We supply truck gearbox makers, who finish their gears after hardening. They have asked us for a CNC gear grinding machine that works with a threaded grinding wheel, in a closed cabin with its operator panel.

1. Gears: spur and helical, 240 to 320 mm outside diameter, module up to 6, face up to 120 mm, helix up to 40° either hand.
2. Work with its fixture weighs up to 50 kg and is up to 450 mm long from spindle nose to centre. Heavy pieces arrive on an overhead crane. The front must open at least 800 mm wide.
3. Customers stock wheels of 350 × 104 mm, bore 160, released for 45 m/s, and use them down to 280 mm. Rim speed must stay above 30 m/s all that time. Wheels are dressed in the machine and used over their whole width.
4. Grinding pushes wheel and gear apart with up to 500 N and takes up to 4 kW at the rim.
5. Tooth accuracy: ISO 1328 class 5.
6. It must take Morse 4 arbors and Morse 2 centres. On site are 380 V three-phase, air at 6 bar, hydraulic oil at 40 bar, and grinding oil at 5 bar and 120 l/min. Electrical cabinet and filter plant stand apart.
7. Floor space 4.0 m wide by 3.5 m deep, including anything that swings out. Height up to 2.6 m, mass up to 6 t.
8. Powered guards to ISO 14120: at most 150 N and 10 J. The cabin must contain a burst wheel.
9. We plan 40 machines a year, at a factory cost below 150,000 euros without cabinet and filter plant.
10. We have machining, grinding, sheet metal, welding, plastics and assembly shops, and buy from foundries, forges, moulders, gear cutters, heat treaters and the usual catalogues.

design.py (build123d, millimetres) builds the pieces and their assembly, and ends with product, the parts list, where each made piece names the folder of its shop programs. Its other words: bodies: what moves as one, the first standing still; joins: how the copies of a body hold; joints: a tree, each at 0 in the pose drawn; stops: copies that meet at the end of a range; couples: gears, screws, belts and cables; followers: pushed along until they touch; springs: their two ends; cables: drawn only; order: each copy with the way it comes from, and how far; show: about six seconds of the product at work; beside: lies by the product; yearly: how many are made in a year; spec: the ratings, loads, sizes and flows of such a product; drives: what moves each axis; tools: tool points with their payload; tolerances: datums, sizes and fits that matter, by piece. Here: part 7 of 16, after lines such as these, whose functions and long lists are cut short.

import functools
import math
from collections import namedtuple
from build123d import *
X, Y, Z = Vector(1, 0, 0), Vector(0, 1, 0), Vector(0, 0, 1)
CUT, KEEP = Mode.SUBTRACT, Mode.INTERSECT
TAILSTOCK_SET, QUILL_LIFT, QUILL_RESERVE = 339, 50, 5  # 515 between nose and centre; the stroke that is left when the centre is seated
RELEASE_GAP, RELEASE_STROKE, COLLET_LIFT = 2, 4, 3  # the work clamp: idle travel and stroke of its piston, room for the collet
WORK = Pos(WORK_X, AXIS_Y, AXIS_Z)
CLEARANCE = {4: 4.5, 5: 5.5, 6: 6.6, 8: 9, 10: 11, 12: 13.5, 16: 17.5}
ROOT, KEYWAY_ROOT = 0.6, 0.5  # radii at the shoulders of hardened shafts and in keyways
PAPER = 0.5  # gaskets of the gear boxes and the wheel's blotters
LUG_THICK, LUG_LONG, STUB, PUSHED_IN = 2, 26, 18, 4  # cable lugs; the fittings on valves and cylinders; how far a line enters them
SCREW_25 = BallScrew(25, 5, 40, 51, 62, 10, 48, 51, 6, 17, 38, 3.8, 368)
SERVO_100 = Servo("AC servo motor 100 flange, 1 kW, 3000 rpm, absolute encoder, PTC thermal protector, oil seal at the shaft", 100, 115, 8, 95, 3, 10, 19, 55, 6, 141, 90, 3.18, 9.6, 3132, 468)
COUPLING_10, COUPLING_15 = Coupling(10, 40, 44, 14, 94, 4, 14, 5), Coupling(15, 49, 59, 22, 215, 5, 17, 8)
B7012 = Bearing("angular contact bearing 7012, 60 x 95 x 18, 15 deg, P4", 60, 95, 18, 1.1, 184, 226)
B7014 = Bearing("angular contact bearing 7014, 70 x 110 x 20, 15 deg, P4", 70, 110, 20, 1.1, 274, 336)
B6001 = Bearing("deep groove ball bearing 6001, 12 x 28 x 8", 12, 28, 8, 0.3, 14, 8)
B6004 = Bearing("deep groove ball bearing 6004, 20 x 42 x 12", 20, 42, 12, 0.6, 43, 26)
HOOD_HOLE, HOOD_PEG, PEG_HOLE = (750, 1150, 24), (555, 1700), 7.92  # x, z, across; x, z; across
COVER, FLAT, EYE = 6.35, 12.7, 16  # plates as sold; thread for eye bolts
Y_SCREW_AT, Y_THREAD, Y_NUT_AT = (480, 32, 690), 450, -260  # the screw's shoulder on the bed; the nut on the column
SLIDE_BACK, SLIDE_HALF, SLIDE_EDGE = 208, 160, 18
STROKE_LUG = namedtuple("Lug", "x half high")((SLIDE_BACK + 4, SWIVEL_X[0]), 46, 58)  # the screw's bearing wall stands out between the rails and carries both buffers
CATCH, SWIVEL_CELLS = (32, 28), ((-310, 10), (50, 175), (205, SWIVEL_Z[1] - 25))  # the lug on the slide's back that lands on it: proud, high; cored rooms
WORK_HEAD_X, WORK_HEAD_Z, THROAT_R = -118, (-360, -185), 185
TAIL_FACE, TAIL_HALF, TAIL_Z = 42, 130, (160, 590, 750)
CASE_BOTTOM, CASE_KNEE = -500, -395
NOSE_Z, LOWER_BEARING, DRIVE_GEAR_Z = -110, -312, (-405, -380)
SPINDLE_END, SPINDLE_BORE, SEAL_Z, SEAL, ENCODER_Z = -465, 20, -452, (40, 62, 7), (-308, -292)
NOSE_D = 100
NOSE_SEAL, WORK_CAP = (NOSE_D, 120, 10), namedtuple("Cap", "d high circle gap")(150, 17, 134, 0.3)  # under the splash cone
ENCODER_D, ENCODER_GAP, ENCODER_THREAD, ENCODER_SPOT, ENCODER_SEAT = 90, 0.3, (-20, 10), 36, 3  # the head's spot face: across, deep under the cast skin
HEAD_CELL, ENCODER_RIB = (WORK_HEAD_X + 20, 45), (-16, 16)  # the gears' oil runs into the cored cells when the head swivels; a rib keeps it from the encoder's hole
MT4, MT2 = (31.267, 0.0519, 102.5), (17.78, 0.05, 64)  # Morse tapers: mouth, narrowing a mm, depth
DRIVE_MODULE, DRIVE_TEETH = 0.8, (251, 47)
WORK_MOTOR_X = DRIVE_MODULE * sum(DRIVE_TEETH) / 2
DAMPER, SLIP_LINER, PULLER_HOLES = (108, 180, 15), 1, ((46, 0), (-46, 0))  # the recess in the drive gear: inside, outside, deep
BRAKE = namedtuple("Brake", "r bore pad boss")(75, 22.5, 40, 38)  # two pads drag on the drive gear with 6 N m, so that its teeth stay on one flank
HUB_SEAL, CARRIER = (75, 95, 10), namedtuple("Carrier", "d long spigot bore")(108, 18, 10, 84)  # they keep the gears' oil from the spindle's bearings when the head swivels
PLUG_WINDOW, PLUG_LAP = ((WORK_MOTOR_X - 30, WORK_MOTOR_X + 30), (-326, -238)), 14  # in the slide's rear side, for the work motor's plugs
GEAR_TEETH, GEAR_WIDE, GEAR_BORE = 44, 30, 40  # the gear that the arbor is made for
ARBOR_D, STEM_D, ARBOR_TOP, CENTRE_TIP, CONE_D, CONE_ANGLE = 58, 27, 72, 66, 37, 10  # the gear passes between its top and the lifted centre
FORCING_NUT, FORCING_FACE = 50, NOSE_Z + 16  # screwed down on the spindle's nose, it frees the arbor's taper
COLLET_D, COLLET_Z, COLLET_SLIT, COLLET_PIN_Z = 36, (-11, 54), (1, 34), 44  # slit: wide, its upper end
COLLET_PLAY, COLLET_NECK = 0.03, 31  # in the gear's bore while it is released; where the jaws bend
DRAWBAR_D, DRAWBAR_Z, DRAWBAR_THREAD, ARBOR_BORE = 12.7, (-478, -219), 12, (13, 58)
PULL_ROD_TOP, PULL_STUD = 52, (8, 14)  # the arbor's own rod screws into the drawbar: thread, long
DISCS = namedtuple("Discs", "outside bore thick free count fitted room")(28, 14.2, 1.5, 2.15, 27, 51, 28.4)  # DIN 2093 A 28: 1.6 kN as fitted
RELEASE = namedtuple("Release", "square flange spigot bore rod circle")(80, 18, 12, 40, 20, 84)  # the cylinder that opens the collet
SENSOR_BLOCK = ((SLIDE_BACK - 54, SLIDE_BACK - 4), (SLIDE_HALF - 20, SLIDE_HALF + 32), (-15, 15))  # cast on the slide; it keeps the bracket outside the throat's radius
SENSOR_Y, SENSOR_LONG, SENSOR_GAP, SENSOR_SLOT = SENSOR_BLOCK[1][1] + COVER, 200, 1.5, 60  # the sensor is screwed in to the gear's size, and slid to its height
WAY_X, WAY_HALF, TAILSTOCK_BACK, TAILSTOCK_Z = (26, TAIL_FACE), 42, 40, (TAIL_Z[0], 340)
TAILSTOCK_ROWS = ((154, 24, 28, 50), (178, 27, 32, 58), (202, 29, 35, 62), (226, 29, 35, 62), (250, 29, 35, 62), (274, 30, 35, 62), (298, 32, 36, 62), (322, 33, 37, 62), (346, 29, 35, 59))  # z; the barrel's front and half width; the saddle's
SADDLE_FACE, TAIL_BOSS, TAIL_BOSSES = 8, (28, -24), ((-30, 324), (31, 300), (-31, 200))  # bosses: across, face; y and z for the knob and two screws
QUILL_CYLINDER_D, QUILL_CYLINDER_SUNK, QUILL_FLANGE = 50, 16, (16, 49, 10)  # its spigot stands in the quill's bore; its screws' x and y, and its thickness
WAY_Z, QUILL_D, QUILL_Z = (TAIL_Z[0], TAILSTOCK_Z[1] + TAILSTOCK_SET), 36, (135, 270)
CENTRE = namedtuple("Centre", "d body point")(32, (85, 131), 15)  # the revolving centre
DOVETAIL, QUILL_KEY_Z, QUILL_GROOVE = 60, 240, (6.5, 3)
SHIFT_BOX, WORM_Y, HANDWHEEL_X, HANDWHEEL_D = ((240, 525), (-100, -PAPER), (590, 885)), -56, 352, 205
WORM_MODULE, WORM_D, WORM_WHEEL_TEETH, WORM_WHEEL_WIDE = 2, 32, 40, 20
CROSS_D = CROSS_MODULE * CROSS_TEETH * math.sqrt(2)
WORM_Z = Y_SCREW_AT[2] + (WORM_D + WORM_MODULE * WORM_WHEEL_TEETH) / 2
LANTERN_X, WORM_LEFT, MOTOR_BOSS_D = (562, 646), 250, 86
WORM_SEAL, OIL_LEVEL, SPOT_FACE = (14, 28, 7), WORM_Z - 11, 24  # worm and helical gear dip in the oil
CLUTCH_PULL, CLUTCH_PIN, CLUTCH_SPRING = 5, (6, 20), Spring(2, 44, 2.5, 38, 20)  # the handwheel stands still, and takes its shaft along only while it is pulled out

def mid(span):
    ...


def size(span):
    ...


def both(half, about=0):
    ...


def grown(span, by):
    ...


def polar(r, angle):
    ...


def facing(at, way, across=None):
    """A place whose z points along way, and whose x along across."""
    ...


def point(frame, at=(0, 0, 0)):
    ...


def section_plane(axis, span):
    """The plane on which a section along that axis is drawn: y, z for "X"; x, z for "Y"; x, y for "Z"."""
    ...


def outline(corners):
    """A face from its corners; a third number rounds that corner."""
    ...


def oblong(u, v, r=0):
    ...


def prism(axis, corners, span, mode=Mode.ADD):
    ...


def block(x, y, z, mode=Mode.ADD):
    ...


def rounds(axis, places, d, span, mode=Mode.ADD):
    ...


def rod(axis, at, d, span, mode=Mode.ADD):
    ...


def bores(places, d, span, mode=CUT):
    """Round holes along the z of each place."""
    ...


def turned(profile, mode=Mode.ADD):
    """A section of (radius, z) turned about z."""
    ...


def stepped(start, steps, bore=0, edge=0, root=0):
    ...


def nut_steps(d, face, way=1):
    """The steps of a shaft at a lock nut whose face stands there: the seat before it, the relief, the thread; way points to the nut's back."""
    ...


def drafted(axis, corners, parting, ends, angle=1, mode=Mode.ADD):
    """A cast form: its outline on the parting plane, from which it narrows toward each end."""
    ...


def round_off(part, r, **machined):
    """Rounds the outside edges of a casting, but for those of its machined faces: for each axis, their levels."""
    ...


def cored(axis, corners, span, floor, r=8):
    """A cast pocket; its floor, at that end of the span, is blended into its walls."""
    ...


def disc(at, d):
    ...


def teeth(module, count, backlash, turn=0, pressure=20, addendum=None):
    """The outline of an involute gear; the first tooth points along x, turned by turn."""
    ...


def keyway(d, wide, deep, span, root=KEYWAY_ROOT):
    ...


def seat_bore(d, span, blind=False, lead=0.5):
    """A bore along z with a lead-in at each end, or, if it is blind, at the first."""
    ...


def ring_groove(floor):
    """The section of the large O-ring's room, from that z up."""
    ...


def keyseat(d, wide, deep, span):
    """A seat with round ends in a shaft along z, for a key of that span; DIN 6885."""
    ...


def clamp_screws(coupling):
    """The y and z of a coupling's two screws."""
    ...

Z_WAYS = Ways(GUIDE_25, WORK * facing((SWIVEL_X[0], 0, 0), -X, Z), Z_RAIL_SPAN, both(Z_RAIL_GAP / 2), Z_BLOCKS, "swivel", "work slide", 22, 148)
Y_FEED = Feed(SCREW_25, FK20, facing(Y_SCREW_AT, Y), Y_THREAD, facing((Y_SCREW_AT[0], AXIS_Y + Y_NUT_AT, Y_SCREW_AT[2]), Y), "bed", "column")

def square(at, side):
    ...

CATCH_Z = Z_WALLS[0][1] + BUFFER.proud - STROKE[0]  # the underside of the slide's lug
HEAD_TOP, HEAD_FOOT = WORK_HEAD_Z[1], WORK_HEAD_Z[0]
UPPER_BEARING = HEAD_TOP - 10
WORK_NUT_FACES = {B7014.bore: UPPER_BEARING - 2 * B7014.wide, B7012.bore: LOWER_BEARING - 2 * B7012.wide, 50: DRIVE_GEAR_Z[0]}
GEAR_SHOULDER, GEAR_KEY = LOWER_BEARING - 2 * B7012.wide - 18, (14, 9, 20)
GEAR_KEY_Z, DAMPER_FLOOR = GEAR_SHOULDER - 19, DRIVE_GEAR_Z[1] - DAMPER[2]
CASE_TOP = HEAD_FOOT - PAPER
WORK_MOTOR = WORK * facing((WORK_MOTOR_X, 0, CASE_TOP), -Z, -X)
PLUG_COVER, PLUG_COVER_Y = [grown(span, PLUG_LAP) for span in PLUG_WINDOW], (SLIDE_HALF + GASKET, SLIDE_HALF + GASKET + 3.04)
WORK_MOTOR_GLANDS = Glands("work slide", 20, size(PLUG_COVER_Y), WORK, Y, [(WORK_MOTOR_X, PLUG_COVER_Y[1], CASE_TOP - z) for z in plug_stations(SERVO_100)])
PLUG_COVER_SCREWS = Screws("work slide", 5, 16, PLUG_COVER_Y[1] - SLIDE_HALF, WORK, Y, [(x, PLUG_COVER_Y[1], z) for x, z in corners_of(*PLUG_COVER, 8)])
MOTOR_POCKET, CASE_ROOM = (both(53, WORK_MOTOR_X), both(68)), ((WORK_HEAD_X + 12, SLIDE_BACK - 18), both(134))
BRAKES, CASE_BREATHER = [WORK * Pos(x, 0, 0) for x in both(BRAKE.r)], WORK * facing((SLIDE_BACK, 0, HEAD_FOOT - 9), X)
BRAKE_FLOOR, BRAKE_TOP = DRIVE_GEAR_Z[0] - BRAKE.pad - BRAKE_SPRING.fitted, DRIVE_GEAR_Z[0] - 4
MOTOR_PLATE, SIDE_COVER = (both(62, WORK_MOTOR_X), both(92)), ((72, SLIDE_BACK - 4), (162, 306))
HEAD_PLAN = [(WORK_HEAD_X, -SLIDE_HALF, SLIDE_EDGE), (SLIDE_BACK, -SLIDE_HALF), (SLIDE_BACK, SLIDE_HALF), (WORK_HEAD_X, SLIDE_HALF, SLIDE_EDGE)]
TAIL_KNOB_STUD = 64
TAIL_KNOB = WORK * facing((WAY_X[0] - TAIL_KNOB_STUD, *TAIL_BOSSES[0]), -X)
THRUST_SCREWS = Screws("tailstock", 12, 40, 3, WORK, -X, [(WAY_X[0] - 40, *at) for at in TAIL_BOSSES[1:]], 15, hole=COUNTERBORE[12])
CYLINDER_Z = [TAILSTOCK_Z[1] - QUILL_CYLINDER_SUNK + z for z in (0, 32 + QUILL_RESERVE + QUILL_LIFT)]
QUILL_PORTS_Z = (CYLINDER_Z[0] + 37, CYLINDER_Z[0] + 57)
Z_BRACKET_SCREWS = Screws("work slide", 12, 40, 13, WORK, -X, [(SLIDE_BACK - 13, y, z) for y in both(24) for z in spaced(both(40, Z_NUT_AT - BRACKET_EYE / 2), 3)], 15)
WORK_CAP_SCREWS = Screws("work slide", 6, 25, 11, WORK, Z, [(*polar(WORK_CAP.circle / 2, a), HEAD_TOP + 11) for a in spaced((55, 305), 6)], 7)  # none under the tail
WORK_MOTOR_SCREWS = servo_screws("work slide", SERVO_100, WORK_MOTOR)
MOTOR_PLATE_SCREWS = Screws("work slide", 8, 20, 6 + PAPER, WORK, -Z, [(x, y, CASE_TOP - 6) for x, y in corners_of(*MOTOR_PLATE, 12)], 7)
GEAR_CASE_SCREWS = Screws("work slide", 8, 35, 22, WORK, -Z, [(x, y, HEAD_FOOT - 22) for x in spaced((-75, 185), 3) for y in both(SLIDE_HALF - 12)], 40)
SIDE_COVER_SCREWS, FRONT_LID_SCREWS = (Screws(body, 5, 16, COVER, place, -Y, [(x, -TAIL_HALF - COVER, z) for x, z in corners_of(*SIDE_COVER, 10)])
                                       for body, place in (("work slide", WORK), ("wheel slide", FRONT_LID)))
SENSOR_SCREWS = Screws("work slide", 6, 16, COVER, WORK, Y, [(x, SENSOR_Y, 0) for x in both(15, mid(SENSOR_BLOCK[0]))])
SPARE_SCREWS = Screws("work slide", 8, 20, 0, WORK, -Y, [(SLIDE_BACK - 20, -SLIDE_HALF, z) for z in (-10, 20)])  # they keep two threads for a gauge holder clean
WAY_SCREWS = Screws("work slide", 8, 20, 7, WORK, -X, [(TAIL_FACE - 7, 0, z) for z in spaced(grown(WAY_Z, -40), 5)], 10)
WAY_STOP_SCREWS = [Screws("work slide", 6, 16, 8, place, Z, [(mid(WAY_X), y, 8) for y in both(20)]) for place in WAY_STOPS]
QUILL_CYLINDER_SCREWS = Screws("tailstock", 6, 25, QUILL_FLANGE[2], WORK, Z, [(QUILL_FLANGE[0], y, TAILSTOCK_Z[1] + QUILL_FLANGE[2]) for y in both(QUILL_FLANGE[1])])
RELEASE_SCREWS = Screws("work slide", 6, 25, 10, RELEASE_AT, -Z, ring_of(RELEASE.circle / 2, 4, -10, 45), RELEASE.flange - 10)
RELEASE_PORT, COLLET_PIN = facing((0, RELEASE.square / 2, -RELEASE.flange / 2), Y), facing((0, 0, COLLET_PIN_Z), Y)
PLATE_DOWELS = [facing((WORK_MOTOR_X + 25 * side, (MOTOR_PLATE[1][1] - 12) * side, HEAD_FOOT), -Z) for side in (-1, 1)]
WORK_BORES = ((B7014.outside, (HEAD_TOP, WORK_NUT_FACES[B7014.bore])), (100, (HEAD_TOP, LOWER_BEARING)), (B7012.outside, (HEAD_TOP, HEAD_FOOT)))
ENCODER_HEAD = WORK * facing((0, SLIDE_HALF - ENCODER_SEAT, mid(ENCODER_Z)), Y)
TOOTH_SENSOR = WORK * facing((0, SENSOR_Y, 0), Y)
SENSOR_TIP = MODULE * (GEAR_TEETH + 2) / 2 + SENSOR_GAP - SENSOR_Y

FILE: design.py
OIL_PLUGS = [WORK * facing((-20, SLIDE_HALF, HEAD_FOOT - 15), Y), WORK * facing((WORK_MOTOR_X, 0, CASE_BOTTOM), -Z)]
SIGHT_GLASS = WORK * facing((-20, -SLIDE_HALF, HEAD_FOOT - 16), -Y)
QUILL_KEYS = [WORK * facing((0, QUILL_D / 2 - QUILL_GROOVE[1] + 0.5 + out, QUILL_KEY_Z), Y) for out in (10, 20)]  # a set screw runs in the quill's groove, and a second jams it
DRIVE_PINION_SCREW = WORK_MOTOR * facing((-SERVO_100.shaft / 2 - 10, 0, SERVO_100.reach - 5), -X)


def slide_tail():
    low, knee, top = TAIL_Z
    with BuildPart(mode=Mode.PRIVATE) as tail:
        prism("X", [(-TAIL_HALF, low), (TAIL_HALF, low), (TAIL_HALF, knee, 40), (45, top, 20), (-45, top, 20), (-TAIL_HALF, knee, 40)], (TAIL_FACE, SLIDE_BACK))
        fillet([edge for edge in tail.edges().group_by(Axis.X)[0] if edge.center().Z > low + 1], SLIDE_EDGE)
    return tail.part


def slide_neck():
    with BuildPart(mode=Mode.PRIVATE) as neck:
        prism("Y", [(110, HEAD_FOOT), (110, -60, 40), (150, 20, 60), (150, TAIL_Z[0]), (SLIDE_BACK, TAIL_Z[0]), (SLIDE_BACK, HEAD_FOOT)], both(SLIDE_HALF))
        round_off(neck, 8, X=[SLIDE_BACK], Z=[HEAD_FOOT, TAIL_Z[0]])
        rod("Z", (0, 0), 2 * THROAT_R, (HEAD_TOP, TAIL_Z[0]), CUT)
    return neck.part

def work_slide_casting():
    (low, knee, top), flank = TAIL_Z, [(SLIDE_HALF, HEAD_FOOT), (SLIDE_HALF, HEAD_TOP - 97, 40), (100, HEAD_TOP, 25)]
    brow = [(WORK_HEAD_X, HEAD_FOOT), (WORK_HEAD_X, HEAD_TOP - 38, 40), (WORK_HEAD_X + 64, HEAD_TOP + 38)]  # it clears the wheel at the top of the stroke
    with BuildPart(mode=Mode.PRIVATE) as slide:
        prism("X", [*flank, *((-y, *rest) for y, *rest in flank[::-1])], (WORK_HEAD_X, SLIDE_BACK))
        prism("Y", [*brow, (SLIDE_BACK, brow[-1][1]), (SLIDE_BACK, HEAD_FOOT)], both(SLIDE_HALF), KEEP)
        round_off(slide, SLIDE_EDGE, X=[SLIDE_BACK], Z=[HEAD_FOOT])
        add(slide_neck())
        add(slide_tail())
        prism("Y", oblong(*SENSOR_BLOCK[::2], 5), SENSOR_BLOCK[1])
        prism("Y", oblong(*(grown(span, 2) for span in PLUG_COVER), 10), (SLIDE_HALF - 70, SLIDE_HALF))
        prism("Y", oblong(*PLUG_WINDOW, 10), (0, SLIDE_HALF), CUT)
        prism("X", [(-100, low + 20, 10), (100, low + 20, 10), (100, knee, 30), (30, top - 25, 10), (-30, top - 25, 10), (-100, knee, 30)], (TAIL_FACE + 20, SLIDE_BACK - 20), CUT)  # cored
        prism("X", oblong(both(38), (CATCH_Z + sum(CATCH) + 20, top - 90), 30), (SLIDE_BACK - 20, SLIDE_BACK), CUT)
        prism("Y", [(SLIDE_BACK, CATCH_Z), (SLIDE_BACK + CATCH[0], CATCH_Z), (SLIDE_BACK + CATCH[0], CATCH_Z + CATCH[1], 10), (SLIDE_BACK, CATCH_Z + sum(CATCH))], both(STROKE_LUG.half))
        prism("Y", oblong(grown(SIDE_COVER[0], -22), grown(SIDE_COVER[1], -22), 10), (-TAIL_HALF, -90), CUT)
        rod("Y", (165, 530), 42, both(TAIL_HALF), CUT)  # for the lifting bar
        cored("Z", oblong(*MOTOR_POCKET, 6), (HEAD_FOOT, HEAD_TOP - 25), 1, 3)  # the motor stands in here
        for side, x in ((-1, HEAD_CELL), (1, (HEAD_CELL[0], ENCODER_RIB[0])), (1, (ENCODER_RIB[1], HEAD_CELL[1]))):
            cored("Z", oblong(x, sorted((side * 74, side * 128)), 12), (HEAD_FOOT, HEAD_TOP - 75), 1)
    return slide.part


def make_work_slide():
    with BuildPart() as slide:
        add(work_slide_casting())
        for d, span in WORK_BORES:
            rod("Z", (0, 0), d, sorted(span), CUT)
        bores([WORK.inverse() * ENCODER_HEAD], ENCODER_SPOT, (0, 2 * ENCODER_SEAT))
        bores([WORK.inverse() * ENCODER_HEAD], 16, (-32, 0))
        bores([WORK.inverse() * ENCODER_HEAD], 14.5, (40 - SLIDE_HALF, 0))
        bores(PLATE_DOWELS, 5.98, (-13, 0))
        for held in (Z_WAYS.block_screws, Z_BRACKET_SCREWS):
            held.clear(WORK)
        for held in (WORK_CAP_SCREWS, MOTOR_PLATE_SCREWS, GEAR_CASE_SCREWS, SIDE_COVER_SCREWS, SENSOR_SCREWS, SPARE_SCREWS, WAY_SCREWS, PLUG_COVER_SCREWS):
            held.tap()
    return slide.part


@functools.cache
def make_side_cover():
    with BuildPart() as cover:
        prism("Y", oblong(*SIDE_COVER, 4), (-TAIL_HALF - COVER, -TAIL_HALF))
        SIDE_COVER_SCREWS.clear()
    return cover.part


def make_plug_cover():
    with BuildPart() as cover:
        prism("Y", oblong(*PLUG_COVER, 8), PLUG_COVER_Y)
        WORK_MOTOR_GLANDS.seat()
        PLUG_COVER_SCREWS.clear()
    return cover.part


def make_plug_cover_gasket():
    span = (SLIDE_HALF, PLUG_COVER_Y[0])
    with BuildPart() as gasket:
        prism("Y", oblong(*PLUG_COVER, 8), span)
        prism("Y", oblong(*PLUG_WINDOW, 10), span, CUT)
        PLUG_COVER_SCREWS.clear()
    return gasket.part


def morse(taper, mouth, way, tight=0, deeper=0):
    """Half the section of a Morse taper whose mouth lies at that z, and which runs up (1) or down (-1)."""
    d, narrowing, deep = taper
    end = mouth + way * (deep + deeper)
    return [((d + tight) / 2, mouth), ((d + tight - narrowing * (deep + deeper)) / 2, end), (0, end)]


def make_work_spindle():  # socket Morse 4 to DIN 228
    (upper, upper_nut), (lower, lower_nut), (gear, gear_nut) = WORK_NUT_FACES.items()
    with BuildPart() as spindle:
        stepped(SPINDLE_END, [(SEAL[0], gear_nut - 16), *nut_steps(gear, gear_nut, -1), (gear, GEAR_SHOULDER), *nut_steps(lower, lower_nut, -1), (lower, LOWER_BEARING), (66, ENCODER_Z[1]),
                              (68, upper_nut - 20), *nut_steps(upper, upper_nut, -1), (upper, UPPER_BEARING), (86, UPPER_BEARING + 5), (NOSE_D, NOSE_Z)], SPINDLE_BORE, 1, ROOT)
        turned([(0, NOSE_Z), *morse(MT4, NOSE_Z, -1, deeper=5)], CUT)
        seat_bore(DISCS.room, (SPINDLE_END, SPINDLE_END + DISCS.fitted), True)
        keyseat(gear, GEAR_KEY[0], 5.5, both(GEAR_KEY[2] / 2, GEAR_KEY_Z))
    return spindle.part


def make_encoder_ring():
    with BuildPart() as ring:
        stepped(ENCODER_Z[0], [(ENCODER_D, ENCODER_Z[1])], 65.98, 0.5)
    return ring.part


def make_encoder_head():  # M16x1.5; it is screwed in with thread sealant until it touches the ring, turned back by a fifth of a turn, and locked by its nut
    inside, outside = ENCODER_THREAD
    with BuildPart() as head:
        stepped(ENCODER_D / 2 + ENCODER_GAP + ENCODER_SEAT - SLIDE_HALF, [(14, inside), (16, outside), (13, 20)], edge=0.5)
        for side in both(8):
            block(both(2.5, side), both(8), (outside + 2, outside + 8), CUT)  # flats for the spanner
    return head.part


def make_tooth_sensor():  # M12x1; it finds the gaps of the gear before the wheel meshes
    with BuildPart() as sensor:
        stepped(SENSOR_TIP, [(12, SENSOR_TIP + SENSOR_LONG), (10, SENSOR_TIP + SENSOR_LONG + 15)], edge=0.5)
        prism("Z", [polar(9.8, 60 * k) for k in range(6)], (0, 4))  # its lock nut
    return sensor.part


def make_sensor_bracket():
    (left, right), (_, face), (low, top) = SENSOR_BLOCK
    half = SENSOR_SLOT / 2 + top
    with BuildPart() as bracket:
        prism("Y", [(low, low, 6), (left, low, 10), (left, -half, 6), (right, -half, 6), (right, half, 6), (left, half, 6), (left, top, 10), (low, top, 6)], (face, SENSOR_Y))
        bores([WORK.inverse() * TOOTH_SENSOR], 12, (-COVER, 0))
        with BuildSketch(section_plane("Y", (face, SENSOR_Y))):
            with Locations(*[tuple(point(place)[::2]) for place in SENSOR_SCREWS.seen_from(WORK)]):
                SlotCenterToCenter(SENSOR_SLOT, SENSOR_SCREWS.hole, rotation=90)
        extrude(amount=COVER, mode=CUT)
    return bracket.part


def make_shaft_seal(sizes):  # DIN 3760 A; its lip is drawn into the shaft, and the oil stands on +z
    (bore, outside), wide = (d / 2 for d in sizes[:2]), sizes[2]
    with BuildPart() as seal:
        turned([(bore + 1, 0), (outside + 0.05, 0), (outside + 0.05, wide), (outside - 2, wide), (outside - 2, 2), (bore + 3, 2), (bore + 3, wide - 1), (bore + 1, wide - 1), (bore - 0.1, wide - 2.5)])
    return seal.part


def make_work_bearing_cap():  # its flange stands clear on an O-ring, so that its spigot clamps the outer rings; it carries the nose's seal
    top = HEAD_TOP + WORK_CAP.high
    with BuildPart() as cap:
        stepped(UPPER_BEARING, [(B7014.outside - 0.04, HEAD_TOP + WORK_CAP.gap), (WORK_CAP.d, top)], NOSE_D + 0.6, 0.5)
        turned(ring_groove(HEAD_TOP), CUT)
        turned([(0, top), (NOSE_SEAL[1] / 2 + 0.5, top), (NOSE_SEAL[1] / 2, top - 1), (NOSE_SEAL[1] / 2, top - NOSE_SEAL[2]), (0, top - NOSE_SEAL[2])], CUT)
        WORK_CAP_SCREWS.clear()
    return cap.part


def make_splash_cone():
    foot, bore, room = HEAD_TOP + 2, NOSE_D / 2 - 0.04, WORK_CAP.d / 2 + 1.5
    with BuildPart() as cone:
        turned([(85, foot), (85, foot + 11, 4), (54, foot + 55), (bore, foot + 55), (bore, foot + 28), (room, foot + WORK_CAP.high), (room, foot)])
    return cone.part


def make_drive_gear():
    span = (DRIVE_GEAR_Z[0], GEAR_SHOULDER)
    with BuildPart() as gear:
        prism("Z", teeth(DRIVE_MODULE, DRIVE_TEETH[0], 0.03), DRIVE_GEAR_Z)
        turned([(0, span[0]), (HUB_SEAL[0] / 2, span[0]), (HUB_SEAL[0] / 2, span[1] - 3), (HUB_SEAL[0] / 2 - 1.5, span[1]), (0, span[1])])  # the seal is led onto the hub
        turned(oblong([d / 2 for d in DAMPER[:2]], (DAMPER_FLOOR, DRIVE_GEAR_Z[1])), CUT)
        rounds("Z", PULLER_HOLES, CLEARANCE[6], DRIVE_GEAR_Z, CUT)
        seat_bore(50.01, span, lead=1)
        keyway(50, GEAR_KEY[0], 3.8, span)
    return gear.part


def make_slip_liner():
    with BuildPart() as liner:
        stepped(DAMPER_FLOOR, [(DAMPER[1] - 1, DAMPER_FLOOR + SLIP_LINER)], DAMPER[0] + 1)
    return liner.part


def make_damping_ring():  # it lies on the liner by its weight, and slips when the spindle oscillates
    with BuildPart() as ring:
        stepped(DAMPER_FLOOR + SLIP_LINER, [(DAMPER[1] - 0.3, DRIVE_GEAR_Z[1])], DAMPER[0] + 2, 1)
    return ring.part


def make_drive_pinion():
    span = (CASE_TOP - DRIVE_GEAR_Z[1], CASE_TOP - DRIVE_GEAR_Z[0], SERVO_100.reach)
    with BuildPart() as pinion:
        prism("Z", teeth(DRIVE_MODULE, DRIVE_TEETH[1], 0.03, 180), span[:2])
        rod("Z", (0, 0), 34, span[1:])
        seat_bore(SERVO_100.shaft + 0.01, span[::2])
        keyway(SERVO_100.shaft, SERVO_100.key, 2.8, span[::2])
        bores([WORK_MOTOR.inverse() * DRIVE_PINION_SCREW], 6, (-11, 0))
    return pinion.part


def make_work_motor_plate():  # the motor's spigot and screws go in with sealant
    with BuildPart() as plate:
        prism("Z", oblong(*MOTOR_PLATE, 8), (CASE_TOP - 12, CASE_TOP))
        rod("Z", (WORK_MOTOR_X, 0), SERVO_100.spigot, (CASE_TOP - 12, CASE_TOP), CUT)
        bores(PLATE_DOWELS, 6.02, (0, 12 + PAPER))
        MOTOR_PLATE_SCREWS.clear()
        WORK_MOTOR_SCREWS.tap(WORK)
    return plate.part


def gear_case_casting():
    foot, (room_x, (_, half)), floor = SLIDE_HALF - (CASE_KNEE - CASE_BOTTOM), CASE_ROOM, CASE_BOTTOM + 18
    with BuildPart(mode=Mode.PRIVATE) as case:
        prism("Z", HEAD_PLAN, (CASE_BOTTOM, CASE_TOP))
        for side in (-1, 1):
            prism("X", [(side * y, *rest) for y, *rest in ((foot - 20, CASE_BOTTOM), (foot, CASE_BOTTOM, 15), (SLIDE_HALF + 5, CASE_KNEE + 5), (SLIDE_HALF + 5, CASE_BOTTOM - 5), (foot - 20, CASE_BOTTOM - 5))], (WORK_HEAD_X, SLIDE_BACK), CUT)
        prism("X", [(-half, CASE_TOP), (-half, CASE_KNEE, 10), (8 - foot, floor, 10), (foot - 8, floor, 10), (half, CASE_KNEE, 10), (half, CASE_TOP)], room_x, CUT)
        rod("Z", (0, 0), 80, (CASE_BOTTOM + 5, SEAL_Z + SEAL[2] + 5))
        rounds("Z", [(x, 0) for x in both(BRAKE.r)], BRAKE.boss, (CASE_BOTTOM + 5, BRAKE_TOP))
        rod("Z", (0, 0), 46, (CASE_BOTTOM, CASE_TOP), CUT)
    return case.part


def make_gear_case():  # it holds the gears' oil
    with BuildPart() as case:
        add(gear_case_casting())
        rod("Z", (0, 0), SEAL[1], (CASE_BOTTOM, SEAL_Z + SEAL[2]), CUT)
        bores([WORK.inverse() * place for place in (*OIL_PLUGS, SIGHT_GLASS)], 16, (-26, 0))
        bores([WORK.inverse() * place for place in BRAKES], BRAKE.bore, (BRAKE_FLOOR, BRAKE_TOP))
        bores([WORK.inverse() * CASE_BREATHER], 10, (-19, 0))
        GEAR_CASE_SCREWS.clear()
        RELEASE_SCREWS.tap(WORK)
    return case.part


def make_gear_case_gasket():  # it lies on top of the motor's plate too
    span = (CASE_TOP, HEAD_FOOT)
    with BuildPart() as gasket:
        prism("Z", HEAD_PLAN, span)
        prism("Z", oblong((CASE_ROOM[0][0], MOTOR_PLATE[0][0]), CASE_ROOM[1], 6), span, CUT)
        prism("Z", oblong(*MOTOR_POCKET, 6), span, CUT)
        bores(PLATE_DOWELS, CLEARANCE[6], (0, PAPER))
        GEAR_CASE_SCREWS.clear()
        MOTOR_PLATE_SCREWS.clear()
    return gasket.part


def make_seal_carrier():  # pressed into the head's bore
    low = HEAD_FOOT - CARRIER.long
    with BuildPart() as carrier:
        stepped(low, [(CARRIER.d, HEAD_FOOT), (B7012.outside + 0.03, HEAD_FOOT + CARRIER.spigot)], CARRIER.bore, 0.5)
        seat_bore(HUB_SEAL[1], (low, low + HUB_SEAL[2] + 1), True)
    return carrier.part


@functools.cache
def make_brake_pad():
    with BuildPart() as pad:
        stepped(DRIVE_GEAR_Z[0] - BRAKE.pad, [(BRAKE.bore - 0.05, DRIVE_GEAR_Z[0])], edge=0.5)
    return pad.part


def make_release_cylinder():  # single-acting, with a return spring
    with BuildPart() as case:
        prism("Z", oblong(*square((0, 0), RELEASE.square), 6), (-RELEASE.flange, 0))
        stepped(0, [(SEAL[1] - 0.1, RELEASE.spigot)])
        bores([RELEASE_PORT], 14, (0, STUB), Mode.ADD)
        rod("Z", (0, 0), RELEASE.bore, (6 - RELEASE.flange, RELEASE_STROKE), CUT)
        rod("Z", (0, 0), RELEASE.rod + 0.1, (0, RELEASE.spigot), CUT)
        RELEASE_SCREWS.clear()
    return case.part


def make_release_piston():  # it stands clear of the drawbar while that turns
    with BuildPart() as piston:
        stepped(6 - RELEASE.flange, [(RELEASE.bore - 0.1, 0), (RELEASE.rod, DRAWBAR_Z[0] - RELEASE_GAP - CASE_BOTTOM)], edge=0.5)
    return piston.part


def make_disc_springs():  # stacked in series
    high, inner, outer = DISCS.fitted / DISCS.count, DISCS.bore / 2, DISCS.outside / 2
    cup = high - DISCS.thick

    def gaps(first, edge, root):
        return [corner for k in range(first, DISCS.count + 1, 2) for corner in ((edge, k * high - cup), (root, k * high), (edge, k * high + cup))]

    with BuildPart() as pack:
        turned([(inner, 0), *gaps(1, inner, outer - 0.5)[:-1], (outer, DISCS.fitted), *gaps(0, outer, inner + 0.5)[:0:-1]])
    return pack.part


def make_drawbar():
    (low, top), (d, long) = DRAWBAR_Z, PULL_STUD
    with BuildPart() as bar:
        stepped(low, [(DRAWBAR_THREAD, SPINDLE_END + 10), (DRAWBAR_D, top)], edge=0.5)
        rod("Z", (0, 0), d, (top - long - 5, top), CUT)
    return bar.part


def make_pull_rod():  # it comes out of the spindle's nose with the arbor and its collet
    (d, long), foot = PULL_STUD, DRAWBAR_Z[1]
    with BuildPart() as bar:
        stepped(foot - long, [(d, foot - 3), (d - 2, foot), (DRAWBAR_D, PULL_ROD_TOP)], edge=0.5)
        bores([COLLET_PIN], 5.98, both(DRAWBAR_D))
    return bar.part


def centre_point(high):
    return [(0, CENTRE_TIP), (high * math.tan(math.radians(30)), CENTRE_TIP + high)]


def on_cone(d):
    """The place on the arbor's cone where it has that diameter: radius and z."""
    return (d / 2, (CONE_D - d) / 2 / math.tan(math.radians(CONE_ANGLE)) - GEAR_WIDE / 2)


def pin_slot():
    return oblong(both(3.05), (COLLET_PIN_Z - 4, COLLET_PIN_Z + 3 + COLLET_LIFT), 3)


def make_arbor():  # shank Morse 4, centre hole 60 degrees
    shoulder, stem, shank_end = -GEAR_WIDE / 2, STEM_D - 0.03, NOSE_Z - MT4[2]
    with BuildPart() as arbor:
        stepped(NOSE_Z + 3, [(FORCING_NUT, FORCING_FACE - 4), (FORCING_NUT - 3, FORCING_FACE), (ARBOR_D, shoulder), (stem, ARBOR_TOP)], edge=1)
        turned([(0, shoulder), on_cone(CONE_D), on_cone(stem), (0, on_cone(stem)[1])])
        turned([(0, NOSE_Z + 3), (MT4[0] / 2, NOSE_Z + 3), *morse(MT4, NOSE_Z, -1, 0.02)])
        turned([*centre_point(8), (0, CENTRE_TIP + 8)], CUT)
        rod("Z", (0, 0), ARBOR_BORE[0], (shank_end, ARBOR_BORE[1]), CUT)
        prism("Y", pin_slot(), both(STEM_D), CUT)
    return arbor.part


def collet_slit():
    wide, top = COLLET_SLIT
    return oblong(both(wide / 2), (COLLET_Z[0] - 2, top), wide / 2 - 0.01)


def make_collet():  # as made, and released; the springs draw it a tenth down the cone, and its four jaws grip the gear's bore
    low, top = COLLET_Z
    with BuildPart() as collet:
        stepped(low, [(GEAR_BORE - COLLET_PLAY, GEAR_WIDE / 2 + 1), (COLLET_NECK, COLLET_SLIT[1] + 1), (COLLET_D, top)], edge=0.5)
        turned([(0, -GEAR_WIDE / 2), on_cone(CONE_D), on_cone(STEM_D), (STEM_D / 2, top), (0, top)], CUT)
        for axis in "XY":
            prism(axis, collet_slit(), both(GEAR_BORE), CUT)
        bores([COLLET_PIN], 5.98, both(GEAR_BORE))
    return collet.part


def dovetail(play):
    (front, back), wide = WAY_X, WAY_HALF + play
    narrow = wide - (size(WAY_X) + play) / math.tan(math.radians(DOVETAIL))
    return [(front - play, -wide), (back, -narrow), (back, narrow), (front - play, wide)]


def make_tailstock_way():
    with BuildPart() as way:
        prism("Z", dovetail(0), WAY_Z)
        block(WAY_X, both(WAY_HALF - 1), WAY_Z, KEEP)
        WAY_SCREWS.clear()
        for held in WAY_STOP_SCREWS:
            held.tap(WORK)
    return way.part


@functools.cache
def make_way_stop():
    with BuildPart() as stop:
        prism("Z", oblong(WAY_X, both(WAY_HALF + 8), 3), (0, 8))
        WAY_STOP_SCREWS[0].clear()
    return stop.part


def tailstock_section(z, front, barrel, saddle):
    """A round barrel that flows into the saddle."""
    side = [(-front, barrel - 3, front - 2), (SADDLE_FACE, barrel, 7), (SADDLE_FACE + 1, saddle - 1, 11), (TAILSTOCK_BACK + 6, saddle)]
    return Pos(0, 0, z) * outline([*side, *((x, -y, *r) for x, y, *r in side[::-1])])


def tailstock_casting(stock=0):
    """Its back and its ends are machined."""
    (low, top), back, lean = grown(TAILSTOCK_Z, stock), TAILSTOCK_BACK + stock, stock / 2
    with BuildPart(mode=Mode.PRIVATE) as body:
        loft([tailstock_section(*row) for row in TAILSTOCK_ROWS])
        for at in TAIL_BOSSES:
            drafted("X", disc(at, TAIL_BOSS[0] + 2), SADDLE_FACE + 8, TAIL_BOSS[1:], 1.5)
        prism("Y", [(-back, low), (back, low - lean), (back, top + lean), (-back, top)], both(TAIL_HALF), KEEP)
    return body.part


def make_tailstock():
    z = TAILSTOCK_Z
    with BuildPart() as body:
        add(tailstock_casting())
        prism("Z", dovetail(0.05), z, CUT)
        rod("Z", (0, 0), QUILL_D + 0.03, z, CUT)
        bores([WORK.inverse() * TAIL_KNOB], 12, (-TAIL_KNOB_STUD, 0))
        THRUST_SCREWS.clear()
        THRUST_SCREWS.tap()
        bores([WORK.inverse() * QUILL_KEYS[1]], 6, (-20, 4))
        QUILL_CYLINDER_SCREWS.tap()
    return body.part


def make_quill():  # socket Morse 2 to DIN 228
    (low, top), (wide, deep) = QUILL_Z, QUILL_GROOVE
    with BuildPart() as quill:
        stepped(low, [(QUILL_D, top)], edge=1)
        turned([(0, low), *morse(MT2, low, 1, deeper=5)], CUT)
        rod("Z", (0, 0), 12, (top - 22, top), CUT)
        prism("X", oblong(both(wide / 2), (QUILL_KEY_Z - QUILL_LIFT - 5, QUILL_KEY_Z + 5), wide / 2 - 0.01), both(deep, -QUILL_D / 2), CUT)  # a set screw runs in it
    return quill.part


def make_centre_body():  # shank Morse 2
    low, top = CENTRE.body
    with BuildPart() as body:
        stepped(low, [(CENTRE.d, top)], edge=1)
        turned([(0, top), (MT2[0] / 2, top), *morse(MT2, QUILL_Z[0], 1, 0.02)])
        rod("Z", (0, 0), CENTRE.point + 0.1, (low, top - 6), CUT)
    return body.part


def make_centre_point():
    with BuildPart() as tip:
        turned([*centre_point(CENTRE.point / 2 / math.tan(math.radians(30))), (CENTRE.point / 2, CENTRE.body[1] - 6.1), (0, CENTRE.body[1] - 6.1)])
    return tip.part


def make_quill_cylinder():  # round, bore 25, with a front flange
    (low, top), seat, (x, y, thick), r = CYLINDER_Z, TAILSTOCK_Z[1], QUILL_FLANGE, QUILL_CYLINDER_D / 2
    with BuildPart() as case:
        stepped(low, [(QUILL_D, seat), (2 * r, top - 4, 16), (10, top + 2)])
        prism("Z", [(-r - 2, -r + 2, 18), (x - 8, -y - 8, 10), (r + 0.5, -y - 8, 4), (r + 0.5, y + 8, 4), (x - 8, y + 8, 10), (-r - 2, r - 2, 18)], (seat, seat + thick))
        rounds("Y", [(0, z) for z in QUILL_PORTS_Z], 16, (r - 6, r + 9))
        rod("Z", (0, 0), 25, (low + 8, top - 12), CUT)
        rod("Z", (0, 0), 12.1, (low, low + 8), CUT)
        QUILL_CYLINDER_SCREWS.clear()
    return case.part


def make_quill_piston():
    with BuildPart() as piston:
        stepped(QUILL_Z[1] - 16, [(12, CYLINDER_Z[0] + 8 + QUILL_RESERVE), (24.9, CYLINDER_Z[0] + 20 + QUILL_RESERVE)])
    return piston.part


# ================================================================ shift gear
WORM = facing((Y_SCREW_AT[0], WORM_Y, WORM_Z), X, -Z)
WORM_WHEEL_AT, CROSS_AT, HANDWHEEL_Z = WORM_Y - Y_SCREW_AT[1], HANDWHEEL_X - Y_SCREW_AT[0], WORM_Z + CROSS_D
HANDWHEEL = facing((HANDWHEEL_X, WORM_Y, HANDWHEEL_Z), -Y, -Z)
HELICAL_GEARS = [WORM * Pos(0, 0, CROSS_AT), HANDWHEEL]
WORM_RIGHT, SHIFT_WALL, BUSH_Z, HUB_Z = 50, 10, (49, 84), (84, 129)
SPRING_FLOOR, CLUTCH_Z, CLUTCH_WEB, CLUTCH_RECESS = 95, (120, 141), 3, HOOD_HOLE[2]
CLUTCH_SEAT = 2.2  # pulled out, the slot's edges stop so far under the pin's middle and meet it at 45 degrees: at 1.2 N m it rides out against a hard pull
CLUTCH_PIN_AT = facing((0, 0, CLUTCH_Z[0] + CLUTCH_WEB + CLUTCH_PULL + CLUTCH_SEAT), Y)
SLEEVE_END, CIRCLIP_Z = CLUTCH_Z[0] - 1, CLUTCH_Z[0] - 4
HANDWHEEL_BEARINGS = [HANDWHEEL * Pos(0, 0, z) for z in (BUSH_Z[0], CIRCLIP_Z - B6001.wide)]
WORM_SEAL_Z = WORM_RIGHT + B6004.wide + 1.5 + WORM_SEAL[2]
SHIFT_PORTS = [facing((400, -30, SHIFT_BOX[2][1] - 1), Z), facing((SHIFT_BOX[0][0] + 1, -22, OIL_LEVEL), -X), facing((340, -30, SHIFT_BOX[2][0] + 1), -Z)]  # filler, sight glass, drain
WORM_BEARINGS = [WORM * Pos(0, 0, z) for z in (WORM_LEFT - Y_SCREW_AT[0], WORM_RIGHT)]
LANTERN_Z = [x - Y_SCREW_AT[0] for x in LANTERN_X]
WORM_END = Y_SCREW_AT[0] - SHIFT_BOX[0][0]
WORM_BORES = [(B6001.outside, (-WORM_END, 25 - WORM_END)), (B6004.outside, (WORM_RIGHT - 6, LANTERN_Z[0])), (60, (WORM_RIGHT + B6004.wide, LANTERN_Z[0]))]
SHIFT_MOTOR = WORM * facing((0, 0, LANTERN_Z[1]), -Z, Y)
WORM_COUPLING_Z = LANTERN_Z[1] - SERVO_100.reach - 3 - COUPLING_15.hub  # the motor's shaft reaches into the bellows, so that both hubs lie outside the box
WORM_COUPLING, LANTERN_KEYS = WORM * Pos(0, 0, WORM_COUPLING_Z), [(y, WORM_COUPLING_Z + z) for y, z in clamp_screws(COUPLING_15)]
HANDWHEEL_GRIP, SCALE_D, SCALE_BORE = HANDWHEEL * Pos(*polar(80, 245), HUB_Z[1]), 150, 120
SCALE_Z, SCALE_GROOVE = (HUB_Z[0], HUB_Z[0] + 13), (6.4, 117)  # groove: wide, across
SCALE_SET_SCREW = HANDWHEEL * Rot(0, 0, 3.6) * facing((SCALE_GROOVE[1] / 2 + 10, 0, mid(SCALE_Z)), X)
SCALE_LOCK_LONG = 35
SCALE_LOCK = HANDWHEEL * Pos(71.5, 0, SCALE_Z[1] + SCALE_LOCK_LONG)
WORM_WHEEL, WORM_WHEEL_SPAN = Y_FEED.frame * Pos(0, 0, WORM_WHEEL_AT), (-WORM_WHEEL_WIDE / 2, -Y_FEED.journal - WORM_WHEEL_AT)
WORM_WHEEL_SCREW = WORM_WHEEL * facing((SCREW_25.end / 2 + 10, 0, WORM_WHEEL_SPAN[1] - 5), X)
